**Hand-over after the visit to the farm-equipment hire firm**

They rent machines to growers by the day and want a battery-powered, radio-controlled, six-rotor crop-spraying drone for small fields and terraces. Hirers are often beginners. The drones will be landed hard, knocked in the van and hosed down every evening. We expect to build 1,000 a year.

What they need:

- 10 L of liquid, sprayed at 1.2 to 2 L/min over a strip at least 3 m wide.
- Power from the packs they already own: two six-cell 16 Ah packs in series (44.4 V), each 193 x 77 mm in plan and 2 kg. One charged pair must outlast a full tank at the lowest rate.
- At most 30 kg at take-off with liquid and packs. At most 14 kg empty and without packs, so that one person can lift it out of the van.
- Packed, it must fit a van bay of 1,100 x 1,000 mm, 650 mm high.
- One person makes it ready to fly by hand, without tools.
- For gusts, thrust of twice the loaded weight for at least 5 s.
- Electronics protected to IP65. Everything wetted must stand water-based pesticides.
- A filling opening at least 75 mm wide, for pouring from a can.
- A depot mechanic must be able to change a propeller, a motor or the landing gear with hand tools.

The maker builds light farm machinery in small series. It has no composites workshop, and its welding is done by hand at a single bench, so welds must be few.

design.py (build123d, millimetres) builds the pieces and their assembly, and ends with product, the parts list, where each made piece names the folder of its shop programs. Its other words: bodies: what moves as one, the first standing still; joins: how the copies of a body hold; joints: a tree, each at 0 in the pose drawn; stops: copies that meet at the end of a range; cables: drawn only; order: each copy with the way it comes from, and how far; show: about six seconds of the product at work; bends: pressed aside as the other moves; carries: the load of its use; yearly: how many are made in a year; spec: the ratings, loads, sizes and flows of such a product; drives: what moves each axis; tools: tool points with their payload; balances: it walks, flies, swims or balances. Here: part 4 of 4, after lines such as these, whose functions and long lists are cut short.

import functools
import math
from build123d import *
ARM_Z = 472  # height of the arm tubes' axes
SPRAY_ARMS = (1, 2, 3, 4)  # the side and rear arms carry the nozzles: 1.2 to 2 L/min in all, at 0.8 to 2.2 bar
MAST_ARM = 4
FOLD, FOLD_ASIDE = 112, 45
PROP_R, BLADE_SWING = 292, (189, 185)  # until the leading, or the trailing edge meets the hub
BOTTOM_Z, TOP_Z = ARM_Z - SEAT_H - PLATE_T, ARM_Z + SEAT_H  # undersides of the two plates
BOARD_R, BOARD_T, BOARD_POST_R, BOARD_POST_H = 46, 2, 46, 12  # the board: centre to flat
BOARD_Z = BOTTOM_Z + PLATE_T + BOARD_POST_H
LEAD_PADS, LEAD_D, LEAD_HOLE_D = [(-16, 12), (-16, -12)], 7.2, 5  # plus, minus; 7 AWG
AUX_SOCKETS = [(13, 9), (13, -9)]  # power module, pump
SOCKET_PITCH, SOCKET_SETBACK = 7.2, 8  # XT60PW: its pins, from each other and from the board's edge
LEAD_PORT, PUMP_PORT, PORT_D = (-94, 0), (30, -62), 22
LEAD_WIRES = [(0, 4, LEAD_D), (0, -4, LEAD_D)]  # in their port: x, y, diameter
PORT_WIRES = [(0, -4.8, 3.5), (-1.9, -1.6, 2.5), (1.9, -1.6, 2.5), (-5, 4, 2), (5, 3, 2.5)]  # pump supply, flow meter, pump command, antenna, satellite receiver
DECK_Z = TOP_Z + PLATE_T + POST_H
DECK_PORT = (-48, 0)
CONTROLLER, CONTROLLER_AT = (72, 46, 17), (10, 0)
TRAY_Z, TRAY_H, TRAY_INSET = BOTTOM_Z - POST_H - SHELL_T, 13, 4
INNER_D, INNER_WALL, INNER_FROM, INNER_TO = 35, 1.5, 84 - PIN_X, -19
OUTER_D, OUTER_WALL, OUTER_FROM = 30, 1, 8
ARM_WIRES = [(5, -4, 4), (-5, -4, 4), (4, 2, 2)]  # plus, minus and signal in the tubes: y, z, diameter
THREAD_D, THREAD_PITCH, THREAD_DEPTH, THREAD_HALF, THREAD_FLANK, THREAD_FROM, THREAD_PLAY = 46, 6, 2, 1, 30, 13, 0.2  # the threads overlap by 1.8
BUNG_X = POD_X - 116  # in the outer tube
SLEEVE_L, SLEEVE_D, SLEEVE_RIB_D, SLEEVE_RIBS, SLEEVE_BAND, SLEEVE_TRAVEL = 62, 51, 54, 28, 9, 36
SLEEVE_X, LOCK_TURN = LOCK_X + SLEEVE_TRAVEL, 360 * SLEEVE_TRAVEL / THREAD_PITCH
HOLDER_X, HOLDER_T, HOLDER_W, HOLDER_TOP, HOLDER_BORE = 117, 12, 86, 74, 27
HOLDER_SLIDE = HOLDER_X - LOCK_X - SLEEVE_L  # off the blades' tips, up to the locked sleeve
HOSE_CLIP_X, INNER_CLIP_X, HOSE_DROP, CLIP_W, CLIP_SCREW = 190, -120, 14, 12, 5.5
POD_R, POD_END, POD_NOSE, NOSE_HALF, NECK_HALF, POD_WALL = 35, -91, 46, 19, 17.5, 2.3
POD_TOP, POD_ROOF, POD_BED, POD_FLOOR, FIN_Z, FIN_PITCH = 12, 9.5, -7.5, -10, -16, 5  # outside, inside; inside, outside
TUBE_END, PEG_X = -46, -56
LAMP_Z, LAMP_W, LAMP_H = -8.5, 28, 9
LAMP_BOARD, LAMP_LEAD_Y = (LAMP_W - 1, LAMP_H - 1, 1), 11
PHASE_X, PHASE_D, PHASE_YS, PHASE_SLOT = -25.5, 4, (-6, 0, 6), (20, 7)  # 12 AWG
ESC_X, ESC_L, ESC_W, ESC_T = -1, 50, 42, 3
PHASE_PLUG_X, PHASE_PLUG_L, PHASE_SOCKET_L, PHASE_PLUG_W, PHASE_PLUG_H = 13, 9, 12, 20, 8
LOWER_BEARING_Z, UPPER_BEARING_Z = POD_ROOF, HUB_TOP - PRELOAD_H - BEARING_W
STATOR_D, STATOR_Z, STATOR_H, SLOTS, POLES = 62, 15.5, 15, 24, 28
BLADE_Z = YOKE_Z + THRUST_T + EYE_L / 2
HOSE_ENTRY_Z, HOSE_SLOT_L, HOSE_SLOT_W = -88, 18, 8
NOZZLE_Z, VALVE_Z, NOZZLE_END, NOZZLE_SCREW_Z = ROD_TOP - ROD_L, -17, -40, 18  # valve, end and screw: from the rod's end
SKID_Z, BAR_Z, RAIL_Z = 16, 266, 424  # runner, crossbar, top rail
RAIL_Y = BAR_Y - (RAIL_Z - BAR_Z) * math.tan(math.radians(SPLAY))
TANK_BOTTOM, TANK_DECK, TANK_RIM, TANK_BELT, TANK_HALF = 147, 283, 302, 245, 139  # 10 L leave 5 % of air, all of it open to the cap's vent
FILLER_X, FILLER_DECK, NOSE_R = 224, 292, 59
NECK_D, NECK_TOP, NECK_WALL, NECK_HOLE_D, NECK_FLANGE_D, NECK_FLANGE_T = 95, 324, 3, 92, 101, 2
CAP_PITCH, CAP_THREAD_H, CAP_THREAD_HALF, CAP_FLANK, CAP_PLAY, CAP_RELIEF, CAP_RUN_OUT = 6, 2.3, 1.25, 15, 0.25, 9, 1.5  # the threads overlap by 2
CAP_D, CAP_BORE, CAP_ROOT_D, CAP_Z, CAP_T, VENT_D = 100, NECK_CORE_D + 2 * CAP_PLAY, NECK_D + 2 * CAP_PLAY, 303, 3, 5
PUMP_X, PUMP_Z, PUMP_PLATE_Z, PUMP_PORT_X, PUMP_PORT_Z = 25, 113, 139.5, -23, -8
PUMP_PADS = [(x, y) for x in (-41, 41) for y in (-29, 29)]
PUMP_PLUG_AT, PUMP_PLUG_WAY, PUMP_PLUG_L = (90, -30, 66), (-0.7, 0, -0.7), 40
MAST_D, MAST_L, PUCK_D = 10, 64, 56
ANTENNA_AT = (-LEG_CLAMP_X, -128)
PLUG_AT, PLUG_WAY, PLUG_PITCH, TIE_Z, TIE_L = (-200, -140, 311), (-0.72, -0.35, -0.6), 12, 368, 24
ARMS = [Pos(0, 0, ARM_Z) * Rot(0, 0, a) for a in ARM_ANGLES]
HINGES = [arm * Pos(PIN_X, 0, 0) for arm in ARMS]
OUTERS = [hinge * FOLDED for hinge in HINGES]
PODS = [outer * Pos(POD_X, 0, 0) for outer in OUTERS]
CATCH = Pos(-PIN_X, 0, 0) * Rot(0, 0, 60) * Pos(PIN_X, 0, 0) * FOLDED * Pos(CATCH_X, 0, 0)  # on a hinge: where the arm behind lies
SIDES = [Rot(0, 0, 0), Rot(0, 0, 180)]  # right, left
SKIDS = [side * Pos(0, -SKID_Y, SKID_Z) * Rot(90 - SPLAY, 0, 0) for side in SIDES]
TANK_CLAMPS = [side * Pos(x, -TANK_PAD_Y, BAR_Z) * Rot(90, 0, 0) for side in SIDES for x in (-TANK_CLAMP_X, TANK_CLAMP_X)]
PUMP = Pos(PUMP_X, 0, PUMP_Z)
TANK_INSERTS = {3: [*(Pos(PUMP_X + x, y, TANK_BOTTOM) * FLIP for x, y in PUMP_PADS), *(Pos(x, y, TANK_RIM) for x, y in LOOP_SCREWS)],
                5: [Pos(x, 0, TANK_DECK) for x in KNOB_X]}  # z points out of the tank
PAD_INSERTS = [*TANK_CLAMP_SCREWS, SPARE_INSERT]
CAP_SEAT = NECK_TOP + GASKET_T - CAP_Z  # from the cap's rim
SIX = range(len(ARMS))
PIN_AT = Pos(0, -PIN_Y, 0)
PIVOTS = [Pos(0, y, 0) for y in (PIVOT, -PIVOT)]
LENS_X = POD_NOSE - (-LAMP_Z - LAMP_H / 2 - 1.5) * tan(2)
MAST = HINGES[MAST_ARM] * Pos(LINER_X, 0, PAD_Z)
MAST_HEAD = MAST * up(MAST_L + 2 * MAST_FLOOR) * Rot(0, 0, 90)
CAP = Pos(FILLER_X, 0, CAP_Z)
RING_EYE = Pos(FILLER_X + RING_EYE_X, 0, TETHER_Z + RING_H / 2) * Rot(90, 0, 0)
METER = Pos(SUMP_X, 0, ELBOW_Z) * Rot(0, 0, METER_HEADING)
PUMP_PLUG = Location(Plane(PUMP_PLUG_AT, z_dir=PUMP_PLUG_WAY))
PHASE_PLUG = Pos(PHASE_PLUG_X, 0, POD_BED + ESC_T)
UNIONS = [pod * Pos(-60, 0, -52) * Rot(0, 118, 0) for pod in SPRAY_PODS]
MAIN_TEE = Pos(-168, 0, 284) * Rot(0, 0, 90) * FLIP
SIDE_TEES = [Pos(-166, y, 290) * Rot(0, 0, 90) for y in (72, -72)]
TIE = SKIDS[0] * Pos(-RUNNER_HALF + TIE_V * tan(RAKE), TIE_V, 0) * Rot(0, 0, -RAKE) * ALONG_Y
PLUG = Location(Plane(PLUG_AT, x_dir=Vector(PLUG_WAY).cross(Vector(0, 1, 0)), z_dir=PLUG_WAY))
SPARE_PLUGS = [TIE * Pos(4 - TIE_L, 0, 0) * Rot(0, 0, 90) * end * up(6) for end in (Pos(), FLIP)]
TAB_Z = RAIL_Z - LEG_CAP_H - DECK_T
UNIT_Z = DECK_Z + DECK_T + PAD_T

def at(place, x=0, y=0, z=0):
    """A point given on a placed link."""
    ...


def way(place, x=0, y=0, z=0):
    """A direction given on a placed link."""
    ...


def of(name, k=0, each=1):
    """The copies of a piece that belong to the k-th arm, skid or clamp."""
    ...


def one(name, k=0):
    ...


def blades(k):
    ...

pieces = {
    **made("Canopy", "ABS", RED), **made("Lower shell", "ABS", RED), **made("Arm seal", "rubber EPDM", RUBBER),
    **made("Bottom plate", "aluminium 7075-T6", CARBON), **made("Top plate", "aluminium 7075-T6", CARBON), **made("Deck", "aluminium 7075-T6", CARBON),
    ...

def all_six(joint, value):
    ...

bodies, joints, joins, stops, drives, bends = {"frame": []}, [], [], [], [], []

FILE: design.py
for k in SIX:
    n, outer, pod, s = k + 1, OUTERS[k], PODS[k], k - SPRAY_ARMS[0]
    arm, rotor = f"arm {n}", f"rotor {n}"
    bodies[arm] = [c for name, each in (("Outer hinge", 1), ("Hinge bush", 2), ("Outer tube", 1), ("Arm pin", 1), ("Pod base", 1), ("Pod cover", 1), ("Clamp screw", 4), ("Cover screw", 4),
                                        ("Outer bung", 1), ("Pod gasket", 1), ("Phase grommet", 1), ("Phase plug", 1), ("Speed controller", 1), ("Lamp lens", 1), ("Lamp board", 1),
                                        ("Stator hub", 1), ("Motor screw", 4), ("Stator", 1), ("Winding", 1), ("Bearing outer ring", 2)) for c in of(name, k, each)]
    bodies[f"sleeve {n}"], bodies[f"holder {n}"] = of("Lock sleeve", k), of("Blade holder", k)
    bodies[rotor] = [c for name, each in (("Bearing inner ring", 2), ("Motor shaft", 1), ("Shaft shim", 1), ("Shaft clip", 1), ("Bell", 1), ("Magnet ring", 1), ("Propeller hub", 1), ("Propeller plate", 1),
                                          ("Bearing spacer", 1), ("Preload washer", 1), ("Propeller screw", 4), ("Pivot bolt", 2), ("Pivot bush", 2), ("Thrust washer", 2), ("Friction washer", 2)) for c in of(name, k, each)]
    opened, catch_name = all_six("fold {}", FOLD), one("Arm catch", (k - 1) % 6)
    locked = {**opened, f"lock {n}": -LOCK_TURN}
    freed = {**locked, f"holder {n}.slide": -HOLDER_SLIDE, f"holder {n}.turn": 90}
    joints += [
        # The next arm's pod lies in the way: each arm is swung part of the way out before any is straightened.
        {"name": f"fold {n}", "type": "hinge", "on": "frame", "moves": arm, "at": at(outer * PIN_AT), "axis": [0, 0, 1], "range": [0, FOLD],
         "after": {f"fold {(k + 1) % 6 + 1}": FOLD_ASIDE}, "holds_by": [one("Outer tube", k), catch_name]},
        # Past 0 the sleeve leaves its thread and slides freely along the tube
        {"name": f"lock {n}", "type": "screw", "on": arm, "moves": f"sleeve {n}", "at": at(outer, SLEEVE_X), "axis": way(outer, 1), "pitch": THREAD_PITCH,
         "range": [locked[f"lock {n}"], 0], "after": opened},
        {"name": f"holder {n}", "type": "turn-slide", "on": arm, "moves": f"holder {n}", "at": at(outer, HOLDER_X), "axis": way(outer, 1), "range": {"slide": [-HOLDER_SLIDE, 0], "turn": [0, 90]},
         "after": {**locked, f"holder {n}.slide": -HOLDER_SLIDE}, "holds_by": [one("Blade holder", k), one("Outer tube", k)]},
        {"name": rotor, "type": "hinge", "on": arm, "moves": rotor, "at": at(pod, z=UPPER_BEARING_Z), "axis": [0, 0, 1 if k % 2 else -1], "after": {**freed, f"blade {n}a": 90, f"blade {n}b": 90}}]
    for i, side in enumerate("ab"):
        eye = of("Blade eye", k, 2)[i]
        bodies[f"blade {n}{side}"] = [blades(k)[i], eye]
        joins.append([blades(k)[i], eye, "overmould"])
        joints.append({"name": f"blade {n}{side}", "type": "hinge", "on": rotor, "moves": f"blade {n}{side}", "at": at(pod * PIVOTS[i], z=BLADE_Z), "axis": [0, 0, 2 * i - 1], "range": [0, BLADE_SWING[(i + k) % 2]],
                       "after": freed, "holds_by": [of("Friction washer", k, 2)[i], eye]})
    bends.append([catch_name, one("Outer tube", k)])  # its jaws spread as the tube passes
    stops += [{"joint": f"fold {n}", "at": FOLD, "between": [one("Outer hinge", k), one("Inner hinge", k)]},
              {"joint": f"lock {n}", "at": locked[f"lock {n}"], "between": [one("Lock sleeve", k), one("Inner hinge", k)]}]
    drives.append({"joint": rotor, "by": [one("Stator", k), one("Magnet ring", k)], "rated": 1.6, "peak": 3.6, "speed": 39000})  # at 30 and 68 A in the phases; hover takes 1.2 N m, and the full 108 N of thrust 3 N m
    joins += [[bush, one("Outer hinge", k), "press"] for bush in of("Hinge bush", k, 2)]
    joins += [[ring_, one("Stator hub", k), "press"] for ring_ in of("Bearing outer ring", k, 2)]
    joins += [[one(a, k), one(b, k), how] for a, b, how in (
        ("Arm seal", "Inner tube", "press"), ("Tube bung", "Inner tube", "press"), ("Tube liner", "Inner tube", "glue"), ("Inner tube", "Inner hinge", "glue"),
        ("Outer tube", "Outer hinge", "glue"), ("Arm pin", "Outer hinge", "press"), ("Speed controller", "Pod cover", "glue"),
        ("Outer bung", "Outer tube", "press"), ("Pod gasket", "Pod cover", "glue"), ("Phase grommet", "Pod base", "press"), ("Phase plug", "Speed controller", "press"),
        ("Lamp lens", "Pod cover", "glue"), ("Lamp board", "Lamp lens", "glue"), ("Stator", "Stator hub", "glue"), ("Motor shaft", "Bell", "press"), ("Magnet ring", "Bell", "glue"),
        ("Shaft clip", "Motor shaft", "snap"), ("Motor plug", "Motor socket", "press"))] + [[one(name, k), "Power board-1", "solder"] for name in ("Motor socket", "Motor fuse")]
    if k in SPRAY_ARMS:
        bodies[arm] += [c for name, each in (("Rod socket", 1), ("Rod socket screw", 4), ("Drop rod", 1), ("Rod bolt", 1), ("Rod nut", 1), ("Nozzle body", 1), ("Nozzle screw", 1), ("Drip valve cap", 1), ("Nozzle cap", 1),
                                             ("Nozzle tip", 1), ("Outer hose clip", 1), ("Clip screw", 1), ("Hose union", 1), ("Union inlet collar", 1), ("Union outlet collar", 1)) for c in of(name, s, each)]
        joins += [[one("Drop rod", s), one("Rod socket", s), "glue"], [one("Nozzle body", s), one("Drop rod", s), "press"],
                  [one("Inner hose clip", s), one("Inner tube", k), "clamp"], [one("Outer hose clip", s), one("Outer tube", k), "clamp"]]

bodies.update({"cap": ["Filler cap-1", "Cap gasket-1", "Cap vent-1"], "pump rotor": ["Pump rotor-1"]})

joints += [{"name": "cap", "type": "screw", "on": "frame", "moves": "cap", "at": at(CAP), "axis": [0, 0, 1], "pitch": CAP_PITCH, "range": [0, 1440], "comes_out": True},
           {"name": "pump", "type": "hinge", "on": "frame", "moves": "pump rotor", "at": at(PUMP, 14), "axis": [1, 0, 0]}]
drives.append({"joint": "pump", "by": ["Pump-1", "Pump rotor-1"], "rated": 0.13, "peak": 0.3, "speed": 21000})
joins += [[one("Crossbar", i), one("Skid loop", i), "weld"] for i in (0, 1)]  # TIG, all round; the skid is aged afterwards
joins += [[one("Leg cap", i), one("Skid loop", i // 2), "clamp"] for i in range(4)]
joins += [[half, one("Skid loop", i // 4), "clamp"] for i, half in enumerate(of("Foot half", 0, 8))]
pad_inserts = of("Tank insert M3", 0, len(TANK_CLAMPS) * len(PAD_INSERTS))
wall_inserts = of("Tank insert M3", 0, len(pad_inserts) + len(TANK_INSERTS[3]))[len(pad_inserts):] + of("Tank insert M5", 0, 2)
joins += [[insert, one("Tank pad", i // len(PAD_INSERTS)), "press"] for i, insert in enumerate(pad_inserts)] + [[insert, "Tank-1", "press"] for insert in wall_inserts]
joins += [[fitting, "Tank-1", "weld"] for fitting in ("Filler neck-1", "Sump boss-1", *of("Tank pad", 0, 4))]  # neck and boss are spin-welded, the pads by hot plate
joins += [[one("Leg seal", i), one("Leg saddle", i), "glue"] for i in range(4)]
joins += [[pad, other, "glue"] for pad, unit in zip(of("Mounting pad", 0, 3), ("Flight controller-1", "Power module-1", "Radio receiver-1")) for other in (unit, "Deck-1")]
joins += [[flange, "Mast rod-1", "glue"] for flange in of("Mast flange", 0, 2)]
joins += [[grommet, "Lower shell-1", "snap"] for grommet in ("Shell grommet-1", "Lead grommet-1")] + [[grommet, "Bottom plate-1", "snap"] for grommet in of("Plate grommet", 0, 2)]
joins += [["Rim seal-1", "Lower shell-1", "glue"], ["Shell breather-1", "Lower shell-1", "glue"], ["Cap vent-1", "Filler cap-1", "snap"], ["Cap gasket-1", "Filler cap-1", "press"], ["Tether ring-1", "Filler neck-1", "clamp"]]
joins += [["Flow meter-1", "Outlet elbow-1", "press"]]  # gripped by the push fit's collet
joins += [["Lead tie-1", "Skid loop-1", "tie"], ["Lead tie-1", "Spare plug-1", "tie"], ["Lead tie-1", "Spare plug-2", "tie"],  # hook-and-loop bands, closed on themselves
          ["Long strap-1", "Battery plate-1", "tie"], ["Cross strap-1", "Strap loop-1", "tie"], ["Cross strap-1", "Strap loop-2", "tie"]]

# Supply rails
# 44.4 V (50.4 full), from two six-cell packs on the battery plate: 150 A plug, 7 AWG leads, power board. Pulling the plug stops everything.
#   It gives 87 A in hover (92 A from spent packs), 130 A with all rotors at their rated torque, and 220 A for twice the weight in thrust.
#   The speed controllers report their currents, and the flight controller holds the sum under 270 A, and under 150 A after 10 s.
#   Rotors: an 80 A fuse and an XT60 each on the power board, 12 AWG pair in the arm, 80 A speed controller in the pod; 14 A in hover, 54 A at 6500 rpm.
#     Three 12 AWG phase leads from the winding to a plug on the controller; 23 A in hover, 68 A at most.
#   Pump: 1.4 A, XT30 and 5 A fuse on the power board, down the braided sleeve to the pump's plug; its own controller.
#   Power module: XT30 and 2 A fuse on the power board.
# 5 V, 3 A, from the power module: flight controller, and through it the radio receiver, satellite receiver and flow meter.
#   The radio's stop switch shuts the module off through the receiver, past the flight controller; it stays off until the battery plug is pulled.
# 12 V, 0.1 A, from each speed controller: its lamp board.
# Signals, from the flight controller: a pulse and telemetry lead in each arm; a pulse lead to the pump's plug, without which the pump stands still;
#   and the flow meter's lead, by which it doses. No brakes or encoders.
WORLD = Pos()


def cable(d, finish, *stops):
    """stops: (body, the link on which it is given, point, direction)."""
    return {"d": d, "finish": finish, "through": [[body, at(place, *point), way(place, *heading)] for body, place, point, heading in stops]}


def fixed(*stops):
    return [("frame", WORLD, point, heading) for point, heading in stops]


X, Y, UP, BACK, LEFT, DOWN = (1, 0, 0), (0, 1, 0), (0, 0, 1), (-1, 0, 0), (0, -1, 0), (0, 0, -1)
BOARD_TOP, PORT_Z = BOARD_Z + BOARD_T, UNIT_Z + CONTROLLER[2] / 2
CONTROLLER_ENDS = [CONTROLLER_AT[0] + side * (CONTROLLER[0] / 2 - 2.5) for side in (-1, 1)]
PORT_Y = [(i - 3.5) * (CONTROLLER[1] - 8) / 8 for i in range(8)]
cables = []
for k in SIX:
    arm, hinge, outer, pod = f"arm {k + 1}", HINGES[k], OUTERS[k], PODS[k]

    def through_arm(y, z, end_y):
        """Held by the bungs; drawn together at the hinge. The 58 mm that folding takes lie loose in the tubes when the arm is open."""
        return [("frame", hinge, (INNER_FROM - 3, y, z), X), ("frame", hinge, (INNER_FROM + 6, y, z), X), ("frame", hinge, (0, y * 0.45, z * 0.45), X), (arm, outer, (4, y * 0.45, z * 0.45), X),
                *((arm, outer, (x, y, z), X) for x in (BUNG_X - 3, BUNG_X + 6)), (arm, pod, (TUBE_END - 36, y, z + 6), X), (arm, pod, (TUBE_END - 8, y, z), X),
                (arm, pod, (ESC_X - ESC_L / 2, end_y, POD_BED + 2.1), X)]

    for (y, z, d), colour in zip(ARM_WIRES, ("red rubber", "black rubber")):
        cables.append(cable(d, colour, ("frame", ARMS[k], (BOARD_R + 16, math.copysign(SOCKET_PITCH / 2, y), BOARD_TOP + 4.1 - ARM_Z), X), *through_arm(y, z, y * 1.3)))
    cables.append(cable(10, "black fabric", *(("frame", hinge, (x, 0, -1), X) for x in (-20, 0)), *((arm, outer, (x, 0, -1), X) for x in (4, 24))))  # braided sleeve
    port = PORT_Y[(5, 6, 4, 3, 1, 2)[k]]
    under_deck = fixed(((CONTROLLER_ENDS[0], port, PORT_Z), BACK), ((DECK_PORT[0] + 4, port, DECK_Z - 2), DOWN), ((DECK_PORT[0] + 20, port, TOP_Z - 3), X))
    cables.append(cable(2, "grey rubber", *under_deck, ("frame", ARMS[k], (50, 4, 12), (1, 0, -0.2)), *through_arm(*ARM_WIRES[2][:2], 0)))
    for y in PHASE_YS:  # the three phases lie in a loop, on which the cover hangs clear of the base while the plug is pushed in
        low = POD_BED + ESC_T + PHASE_D / 2 + 0.2
        cables.append(cable(PHASE_D, "black rubber", (arm, pod, (PHASE_X, y, STATOR_Z - 2.8), DOWN), (arm, pod, (PHASE_X, y, POD_ROOF), DOWN), (arm, pod, (PHASE_X + 8, y - 9, low), (0.64, -0.77, 0)),
                            (arm, pod, (-3.5, y - 17, low), X), (arm, pod * PHASE_PLUG, (-y, 0, PHASE_PLUG_H / 2), Y)))
    for y, colour in ((9, "red rubber"), (-9, "black rubber")):  # lamp
        cables.append(cable(1.2, colour, (arm, pod, (ESC_X + ESC_L / 2, y, POD_BED + 2), X), (arm, pod, (POD_R - 2, y, POD_BED + 2), (1, 0, -0.2)), (arm, pod, (LENS_X - 4, math.copysign(LAMP_LEAD_Y, y), LAMP_Z), X)))

for (x, y), (_, beside, d), colour in zip(LEAD_PADS, LEAD_WIRES, ("red rubber", "black rubber")):  # battery leads
    pole = math.copysign(PLUG_PITCH / 2, y)
    cables.append(cable(d, colour, *fixed(((x, y, BOARD_TOP), UP), ((x - 22, y, BOARD_TOP + 22), BACK), ((LEAD_PORT[0] + 22, beside, BOARD_TOP + 18), BACK), ((LEAD_PORT[0], beside, BOTTOM_Z + 10), DOWN),
                                          ((LEAD_PORT[0], beside, TRAY_Z - 4), DOWN), ((-128, -55 + pole, 408), (-0.6, -1, 0))),
                        ("frame", TIE, (-12, beside, 28), DOWN), ("frame", TIE, (-12, beside, -26), DOWN), ("frame", PLUG, (pole, 0, -20), UP), ("frame", PLUG, (pole, 0, 0), UP)))
cables.append(cable(3.5, "red rubber", ("frame", SPARE_PLUGS[0], (0, 0, 0), DOWN), ("frame", SPARE_PLUGS[1], (0, 0, 0), UP)))  # the spare lead, in no circuit

(px, py), (ax, ay) = PUMP_PORT, AUX_SOCKETS[0]
SLEEVE_WAY = [((px, py - 3, TRAY_Z - 4), DOWN), ((31, -132, 350), (0, -0.15, -1)), ((32, -137.5, TANK_RIM), DOWN), ((33, -138, BAR_Z - 14), DOWN), ((40, -140, 215), (0.25, 0, -1)),
              ((62, -135, 176), (0.55, 0.4, -1)), ((108, -56, 122), (0.7, 0.6, -0.4))]
PORT_AT = [(px + x, py + y) for x, y, _ in PORT_WIRES]


def down_sleeve(wire):
    """Through its own hole in the grommet, and on beside the sleeve's other two."""
    dx, dy = PORT_AT[wire][0] - px, PORT_AT[wire][1] - py + 3
    return fixed(((*PORT_AT[wire], BOTTOM_Z + 8), DOWN), *(((x + dx, y + dy, z), heading) for (x, y, z), heading in SLEEVE_WAY))


cables += [
    # power module, and from it to the flight controller; receiver to flight controller
    cable(3.5, "red rubber", *fixed(((ax, ay, BOARD_TOP), UP), ((-8, 18, TOP_Z + 2), BACK), ((-42, 18, DECK_Z - 7), BACK), ((-54, 18, DECK_Z + 2), UP), ((-44, 34, UNIT_Z + 12), (0.7, 0.7, -0.2)), ((-19.5, 44.5, UNIT_Z + 6.5), X))),
    cable(3, "black rubber", *fixed(((29.5, 35.5, UNIT_Z + 6.5), X), ((48, 35.5, UNIT_Z + 7), X), ((58, 26, PORT_Z), LEFT), ((CONTROLLER_ENDS[1], PORT_Y[7], PORT_Z), BACK))),
    cable(2.5, "grey rubber", *fixed(((25.5, -35.5, UNIT_Z + 6), X), ((48, -35.5, UNIT_Z + 7), X), ((58, -26, PORT_Z), Y), ((CONTROLLER_ENDS[1], PORT_Y[0], PORT_Z), BACK))),
    # the stop, from the receiver to the power module, behind the flight controller and over its leads
    cable(2, "grey rubber", *fixed(((-15.5, -35.5, UNIT_Z + 6), BACK), ((-40, 0, UNIT_Z + 19), Y), ((-19.5, 35.5, UNIT_Z + 6.5), X))),
    # antenna, and satellite receiver
    cable(2, "black rubber", *fixed(((25.5, -44.5, UNIT_Z + 6), X), ((52, -58, DECK_Z + 2), (0.2, -0.6, -1)), ((38, -58, TOP_Z + 6), (-1, 0.3, -0.3)), ((*PORT_AT[3], TOP_Z - 12), DOWN), ((*PORT_AT[3], TRAY_Z - 3), DOWN),
                                    ((-10, -100, TRAY_Z - 7), (-0.7, -0.7, 0)), ((ANTENNA_AT[0] + 9, ANTENNA_AT[1], TAB_Z + 19), BACK), ((*ANTENNA_AT, TAB_Z + 10), DOWN))),
    cable(2.5, "black rubber", ("frame", MAST_HEAD, (PUCK_D / 2, 0, 5), X), ("frame", MAST_HEAD, (PUCK_D / 2 + 9, 0, -3), DOWN), ("frame", MAST_HEAD, (20, 6, -13), (-1, 0, -0.15)), ("frame", MAST_HEAD, (8.5, 4, -26), DOWN),
          ("frame", MAST, (-4, 9, 20), DOWN), ("frame", MAST, (-28, 16, 2), (-1, 0.3, -0.5)), ("frame", HINGES[MAST_ARM], (-160, 22, -25), (-1, 0, -0.4)),
          *fixed(((px - 10, -130, TRAY_Z - 7), Y), ((px - 7, -RAIL_Y + 8, TRAY_Z - 10), (0.4, 1, 0)), ((px + 5, py - 10, TRAY_Z - 12), (0.4, 1, 0.2)), ((*PORT_AT[4], TRAY_Z - 2), UP), ((*PORT_AT[4], TOP_Z - 22), UP), ((46, -20, TOP_Z - 2), (0, 1, 0)),
                 ((-30, -19, DECK_Z - 8), BACK), ((-52, -19, DECK_Z + 2), UP), ((CONTROLLER_ENDS[0], PORT_Y[0], PORT_Z), X))),
    # down the tank's side in a braided sleeve: the pump's supply and its command lead, both to its plug, and the flow meter's lead
    cable(3.5, "black rubber", *fixed(((*AUX_SOCKETS[1], BOARD_TOP), UP), ((20, -32, BOARD_TOP + 17), (0.3, -1, 0))), *down_sleeve(0), *fixed(((107, -28, 98), DOWN)), ("frame", PUMP_PLUG, (0, 1.2, -PUMP_PLUG_L / 2), UP)),
    cable(2.5, "grey rubber", *fixed(((CONTROLLER_ENDS[1], PORT_Y[2], PORT_Z), X), ((62, -18, PORT_Z - 2), (0.3, -1, -0.1)), ((60, -56, DECK_Z + 2), (-0.2, -0.6, -1)), ((44, -52, TOP_Z + 6), (-1, 0.3, -0.3)),
                                     ((px + 2, py + 8, TOP_Z - 10), (-0.2, -0.4, -1))), *down_sleeve(2), *fixed(((107, -24.5, 98), DOWN)), ("frame", PUMP_PLUG, (0, -1.8, -PUMP_PLUG_L / 2), UP)),
    cable(2.5, "black rubber", *fixed(((CONTROLLER_ENDS[0], PORT_Y[7], PORT_Z), BACK), ((-48, 12, DECK_Z), DOWN), ((-25, 0, TOP_Z - 7), (1, -0.6, 0)), ((px - 10, py + 14, TOP_Z - 10), (0.6, -1, -0.4))), *down_sleeve(1),
          ("frame", METER, (44, 0, 21), DOWN)),
    cable(9, "black fabric", *fixed(*SLEEVE_WAY[:4])),
    cable(12, "black fabric", *fixed(*SLEEVE_WAY[3:])),
    # the pump's own lead, of four cores: supply and command
    cable(4, "black rubber", ("frame", PUMP_PLUG, (0, 0, PUMP_PLUG_L / 2), UP), *fixed(((60, -27, 45), BACK), ((38, -24, 76), UP), ((PUMP_X + 13, -10.2, PUMP_Z - 13.6), (0, 0.6, 0.8)))),
    # the cap's tether
    cable(2, "black rubber", ("cap", CAP, (13, 0, CAP_SEAT + CAP_T + 4), X), ("cap", CAP, (CAP_D / 2 + 7, 0, CAP_SEAT + CAP_T + 4), X), *fixed(((FILLER_X + 78, 0, CAP_Z + 8), DOWN)), ("frame", RING_EYE, (1.5, 0, 0), BACK)),
    # suction hose, delivery hose, and on to the side tees
    cable(12, "clear", ("frame", METER, (67, 0, 0), X), ("frame", METER, (78, 0, 0), X), *fixed(((45, -92, 92), BACK)), *(("frame", PUMP, (PUMP_PORT_X, y, PUMP_PORT_Z), Y) for y in (-38, -27))),
    cable(8, "clear", *(("frame", PUMP, (PUMP_PORT_X, y, PUMP_PORT_Z), Y) for y in (27, 38)), *fixed(((-32, 68, 104), BACK), ((-142, 45, 142), (-0.75, -0.2, 0.6)), ((-180, 14, 215), (0, -0.3, 1))), ("frame", MAIN_TEE, (0, 0, 21), DOWN), ("frame", MAIN_TEE, (0, 0, 8), DOWN)),
    *(cable(8, "clear", ("frame", MAIN_TEE, (side * 8, 0, 0), (side, 0, 0)), ("frame", MAIN_TEE, (side * 21, 0, 0), (side, 0, 0)), ("frame", tee, (-side * 21, 0, 0), (side, 0, 0)), ("frame", tee, (-side * 8, 0, 0), (side, 0, 0)))
      for side, tee in zip((1, -1), SIDE_TEES))]
for s, k in enumerate(SPRAY_ARMS):  # a hose along each of four arms, and down inside its rod
    arm, hinge, outer, pod, tee, side = f"arm {k + 1}", HINGES[k], OUTERS[k], PODS[k], SIDE_TEES[s // 2], 1 - 2 * (s // 2)
    if k in (2, 3):
        start = [("frame", tee, (0, 0, 8), UP), ("frame", tee, (0, 0, 24), UP), *fixed(((-150, side * 72, 400), (0, 0, 1)))]
    else:
        start = [("frame", tee, (side * 8, 0, 0), (side, 0, 0)), ("frame", tee, (side * 22, 0, 0), (side, 0, 0)), *fixed(((-168, side * 112, 318), (0, -side * 0.3, 1)), ((-162, side * 92, 385), (0.2, 0, 1)), ((-125, side * 116, 431), (1, side * 0.5, 0)), ((-40, side * 160, 434), (1, side * 0.8, 0)))]
    low, inner_low = -OUTER_D / 2 - HOSE_DROP, -INNER_D / 2 - HOSE_DROP
    cables.append(cable(8, "clear", *start, ("frame", hinge, (INNER_CLIP_X - 5, 0, inner_low), X), ("frame", hinge, (-8, 0, inner_low), X), (arm, outer, (12, 0, inner_low), X), (arm, outer, (SLEEVE_X + SLEEVE_L, 0, inner_low), X),
                        (arm, outer, (HOSE_CLIP_X, 0, low), X), (arm, pod, (-125, 0, low - 2), (1, 0, -0.1)), (arm, UNIONS[s], (0, 0, -18), UP), (arm, UNIONS[s], (0, 0, -1), UP)))
    cables.append(cable(6, "clear", (arm, UNIONS[s], (0, 0, 1), UP), (arm, UNIONS[s], (0, 0, 18), UP), (arm, pod, (-7.5, 0, HOSE_ENTRY_Z), (0.62, 0, -0.78)), (arm, pod, (0, 0, HOSE_ENTRY_Z - 30), DOWN), (arm, pod, (0, 0, NOZZLE_Z + 10), DOWN)))


def put(copies, source=None, travel=40, **more):
    return {"put": [copies] if isinstance(copies, str) else list(copies), **({"from": list(source), "travel": travel} if source else {}), **more}


def group(name, *steps):
    return {"group": name, "steps": list(steps)}


def arm_steps(k):
    """Motor, pod, propeller, outer and inner arm, each built aside."""
    n, s, hinge, outer = k + 1, k - SPRAY_ARMS[0], HINGES[k], OUTERS[k]
    out, back, along = way(outer, 1), way(outer, -1), way(hinge, 1)
    (lower, upper), inner = of("Bearing outer ring", k, 2), of("Bearing inner ring", k, 2)
    top_screws = [] if k == MAST_ARM else [put(of("Socket top screw", k - (k > MAST_ARM), 2), UP, 15)]
    spray = [put(one("Rod socket", s), DOWN), put(of("Rod socket screw", s, 4), DOWN, 60), put(one("Drop rod", s), DOWN, 60), put(one("Rod bolt", s), way(outer, 0, 1), 50),
             put(one("Rod nut", s), way(outer, 0, -1)), put(one("Nozzle body", s), DOWN), put(one("Nozzle screw", s), way(outer, 0, -1), 15),
             put(one("Drip valve cap", s), back), put(one("Nozzle tip", s), DOWN), put(one("Nozzle cap", s), DOWN),
             put([one(name, s) for name in ("Hose union", "Union inlet collar", "Union outlet collar")], DOWN)] if k in SPRAY_ARMS else []
    return [
        group(f"bell {n}", put(one("Bell", k)), put(one("Motor shaft", k), UP), put(one("Magnet ring", k), DOWN)),
        group(f"motor {n}", put(one("Stator hub", k)), put([lower, inner[0]], DOWN, 15), put(one("Bearing spacer", k), UP, 25), put([upper, inner[1]], UP, 15), put([one("Stator", k), one("Winding", k)], UP),
              put(one("Preload washer", k), UP, 10), put(f"@bell {n}", UP), put(one("Shaft shim", k), DOWN, 10), put(one("Shaft clip", k), back, 45)),
        group(f"pod {n}", put(one("Pod base", k)), put(f"@motor {n}", UP, 20), put(of("Motor screw", k, 4), DOWN, 25), put(one("Phase grommet", k), DOWN, 20)),
        group(f"lamp {n}", put(one("Lamp lens", k)), put(one("Lamp board", k), back, 10)),
        group(f"cover {n}", put(one("Pod cover", k)), put(one("Speed controller", k), UP, 20), put(f"@lamp {n}", out, 15), put(one("Pod gasket", k), UP, 10),
              put(one("Phase plug", k), path=[way(outer, 0, -8), [0, 0, 25]])),  # on the motor's leads, as the cover is offered up
        *(group(f"blade {n}{side}", put(eye), put(moulding, UP, 10)) for side, eye, moulding in zip("ab", of("Blade eye", k, 2), blades(k))),
        group(f"propeller {n}", put(one("Propeller hub", k)), put(of("Pivot bush", k, 2), UP, 20), put(of("Thrust washer", k, 2), UP, 20), *(put(f"@blade {n}{side}", UP) for side in ("ba" if k % 2 else "ab")),
              put(of("Friction washer", k, 2), UP, 20), put(one("Propeller plate", k), UP, 15), put(of("Pivot bolt", k, 2), UP, 25)),
        group(f"outer arm {n}", put(one("Outer hinge", k)), put(of("Hinge bush", k, 2)[0], UP, 25), put(of("Hinge bush", k, 2)[1], DOWN, 25), put(one("Outer tube", k), out, 70), put(one("Arm pin", k), UP, 45),
              put(one("Outer bung", k), out, 80), put(one("Lock sleeve", k), path=[way(outer, 2 * THREAD_PITCH), way(outer, 265)], lead=THREAD_PITCH, at=at(outer)),
              *([put(one("Outer hose clip", s), out, 140), put(one("Clip screw", s), way(outer, 0, 1), 15)] if spray else []), put(one("Blade holder", k), UP),
              put(f"@pod {n}", UP), put(f"@cover {n}", DOWN), put(of("Clamp screw", k, 4), UP), put(of("Cover screw", k, 4), DOWN),
              put(f"@propeller {n}", path=[[0, 0, 3], way(outer, 36), [0, 0, 60]]), put(of("Propeller screw", k, 4), UP), *spray),
        group(f"inner arm {n}", put(one("Inner tube", k)), put(one("Tube liner", k), along, 55), put(one("Inner hinge", k), along, 65), *top_screws, put(of("Socket side screw", k, 4)[:2], way(hinge, 0, 1), 15),
              put(of("Socket side screw", k, 4)[2:], way(hinge, 0, -1), 15),
              *([put(one("Inner hose clip", s), way(hinge, -1), 145), put(one("Clip screw", len(SPRAY_ARMS) + s), way(hinge, 0, 1), 15)] if spray else []), put(one("Arm seal", k), way(hinge, -1), 85),
              put(one("Arm catch", k), way(hinge * CATCH, 0, 1)), put(of("Catch screw", k, 2), UP), put(of("Catch nut", k, 2), DOWN))]


def every(name, count):
    return of(name, 0, count)


order = [step for k in SIX for step in arm_steps(k)]
for i, skid_at in enumerate(SKIDS):
    outward, inward = way(SIDES[i], 0, -1), way(SIDES[i], 0, 1)
    order.append(group(f"skid {i + 1}", put(one("Skid loop", i)), put(one("Crossbar", i), path=[way(skid_at, 0, -60), way(skid_at, 0, 0, 40)]),
                       put(of("Foot half", i, 4)[0::2], outward), put(of("Foot half", i, 4)[1::2], inward), put(of("Foot screw", i, 4), outward), put(of("Foot nut", i, 4), inward)))
order += [
    group("pump", put(["Pump-1", "Pump rotor-1"]), put("Pump plate-1", UP), put(every("Pump screw", 4), UP), put(every("Pump pad", 4), UP)),
    *(group(f"pump fixing {i + 1}", put(one("Pump plate screw", i)), put(one("Pump washer", i), UP), put(one("Pump spacer", i), UP)) for i in range(4)),
    group("outlet", put(["Tank outlet-1", "Strainer-1"]), put("Outlet gasket-1", UP, 50), put(["Elbow nipple-1", "Outlet elbow-1", "Elbow collar-1"], DOWN)),
    group("cap", put("Filler cap-1"), put("Cap vent-1", UP), put("Cap gasket-1", DOWN)),
    group("battery plate", put("Battery plate-1"), put("Long strap-1", in_place="threaded")),
    group("tank", put("Tank-1"), put("Filler neck-1", UP), put("Sump boss-1", DOWN),
          *(step for i, side in enumerate((LEFT, Y)) for step in (put(of("Tank pad", i, 2), side), put(of("Tank insert M3", i, 2 * len(PAD_INSERTS)), side, 15))),
          put(wall_inserts[:len(PUMP_PADS)], DOWN), put(wall_inserts[len(PUMP_PADS):], UP),
          put("@outlet", DOWN, 50), put("Flow meter-1", way(METER, 1), 15), put("@pump", DOWN), *(put(f"@pump fixing {i + 1}", DOWN, 70) for i in range(4)),
          put("Suction hose clamp-1", way(METER, 1), 15), put("Suction hose clamp-2", LEFT, 15), put("Delivery hose clamp-1", Y, 15),
          put("Tether ring-1", UP), put("Tether screw-1", LEFT), put("Tether nut-1", Y), put("@cap", path=[[0, 0, 4 * CAP_PITCH], [0, 0, 20]], lead=CAP_PITCH, at=at(CAP)),
          put("@battery plate", UP), put(every("Plate knob", 2), UP), put(every("Strap loop", 2), UP), put(every("Loop screw", 4), UP), put("Cross strap-1", in_place="threaded")),
    group("power board", put("Power board-1"), put(every("Motor socket", 6) + every("Motor fuse", 6), UP)),
    group("top plate", put("Top plate-1"), put(every("Canopy post", 6) + every("Deck post", 4), UP), put(every("Top post screw", 10), DOWN)),
    group("lower shell", put("Lower shell-1"), put(["Shell grommet-1", "Lead grommet-1"], DOWN), put("Shell breather-1", UP), put("Rim seal-1", in_place="wound")),
    group("deck", put("Deck-1"), put(every("Mounting pad", 3), UP), put(["Flight controller-1", "Power module-1", "Radio receiver-1"], UP)),
    group("antenna", put("Antenna tab-1"), put("Antenna-1", DOWN), put("Antenna nut-1", UP)),
    group("mast", put("Satellite receiver-1"), put("Mast flange-2", DOWN), put(every("Receiver screw", 2), DOWN, 15), put("Mast rod-1", DOWN)),
    put("Bottom plate-1"), put(every("Plate grommet", 2), UP), put(every("Leg saddle", 4) + every("Shell post", 4), DOWN), put(every("Saddle screw", 8) + every("Shell post screw", 4), UP),
    put(every("Board post", 6), UP), put(every("Board post screw", 6), DOWN), put("@power board", UP), put(every("Board screw", 6), UP),
    put(every("Arm seat", 12)[0::2], UP), *(put(f"@inner arm {k + 1}", UP, 60) for k in SIX), put(every("Arm seat", 12)[1::2], UP), put("@top plate", UP),
    put(every("Seat bolt", 24) + every("Cross bolt", 6), UP, 70), put(every("Seat nut", 24) + every("Cross nut", 6), DOWN),
    *(step for k in SIX for step in (put(f"@outer arm {k + 1}", path=[way(OUTERS[k], 0, 36), [0, 0, 330]]), put(one("Hinge pin", k), DOWN, 60), put(one("Hinge washer", k), UP), put(one("Hinge nut", k), UP))),
    *(put(one("Tube bung", k), path=[way(ARMS[k], -28.5), [0, 0, 70]]) for k in SIX),  # round the wires, once they are drawn in
    *(put(one("Motor plug", k), path=[way(ARMS[k], 8), [0, 0, 10], way(ARMS[k], -14), [0, 0, 60]]) for k in SIX),  # through the top plate's opening
    put(every("Leg seal", 4), in_place="wound"), put("@lower shell", DOWN), put(every("Shell washer", 4), DOWN), put(every("Shell screw", 4), DOWN),
    put("@skid 1", DOWN), put("@skid 2", DOWN), put(every("Leg cap", 4), DOWN), put("@antenna", path=[[0, 0, -15], [0, -80, 0]]), put(every("Leg screw", 8) + every("Rail screw", 4), DOWN),
    put("@tank", DOWN, 340), *(step for i, side in enumerate((LEFT, Y)) for step in (put(of("Tank clamp", i, 2), side), put(of("Tank clamp screw", i, 8), side))), put("Pump plug-1", DOWN, 80),
    put("@deck", UP), put(every("Deck screw", 4), UP), put("Mast flange-1", UP), put(every("Mast screw", 2), UP, 15), put("@mast", UP),
    *(put([one("Hose tee", i), *of("Tee collar", i, 3)], BACK, 60) for i in range(3)),
    put(["Battery plug-1", "Plug boot-1"], BACK), put(every("Spare plug", 2), BACK), put("Lead tie-1", in_place="tied"),
    put("Canopy-1", UP, 130), put(every("Shell washer", 10)[4:], UP), put(every("Canopy screw", 6), UP)]


product = {
    "name": "Six-rotor 10 L crop sprayer",
    "yearly": 1000,
    "pieces": pieces, "bodies": bodies, "joins": joins, "joints": joints, "stops": stops, "bends": bends, "drives": drives, "cables": cables, "order": order,
    "tools": [{"on": "Tank-1", "at": [0, 0, 220], "payload_kg": 14}],  # 10 L of liquid and two packs
    "balances": True,
    "carries": [{"on": ["Tank-1"], "newtons": 140}],
    "show": [{"move": all_six("fold {}", FOLD), "seconds": 1.6},
             {"move": all_six("lock {}", -LOCK_TURN), "seconds": 0.8},
             {"move": all_six("holder {}.slide", -HOLDER_SLIDE), "seconds": 0.3},
             {"move": all_six("holder {}.turn", 90), "seconds": 0.3},
             {"move": {**all_six("blade {}a", 90), **all_six("blade {}b", 90)}, "seconds": 0.7},
             {"light": True, "move": {**all_six("rotor {}", 2160), "pump": 2160}, "seconds": 2.5, "steady": True}],
    "spec": {"grams": 12000,
             "volts": 50, "watts": 4000,
             "ip": 65,  # the shells and pods are sealed, the boards varnished, the controllers and lamps potted; the body breathes through a membrane, and each pod drains through two small holes underneath
             "loads": [{"in": "Tank-1", "bar": 0.03}],  # vented: only the liquid's own head
             "flows": [{"of": "water", "bar": 0.03, "in": [FILLER_X, 0, NECK_TOP - 10], "out": at(METER, 76), "bore": 6}]},  # the tank's drain, up to the suction hose
}
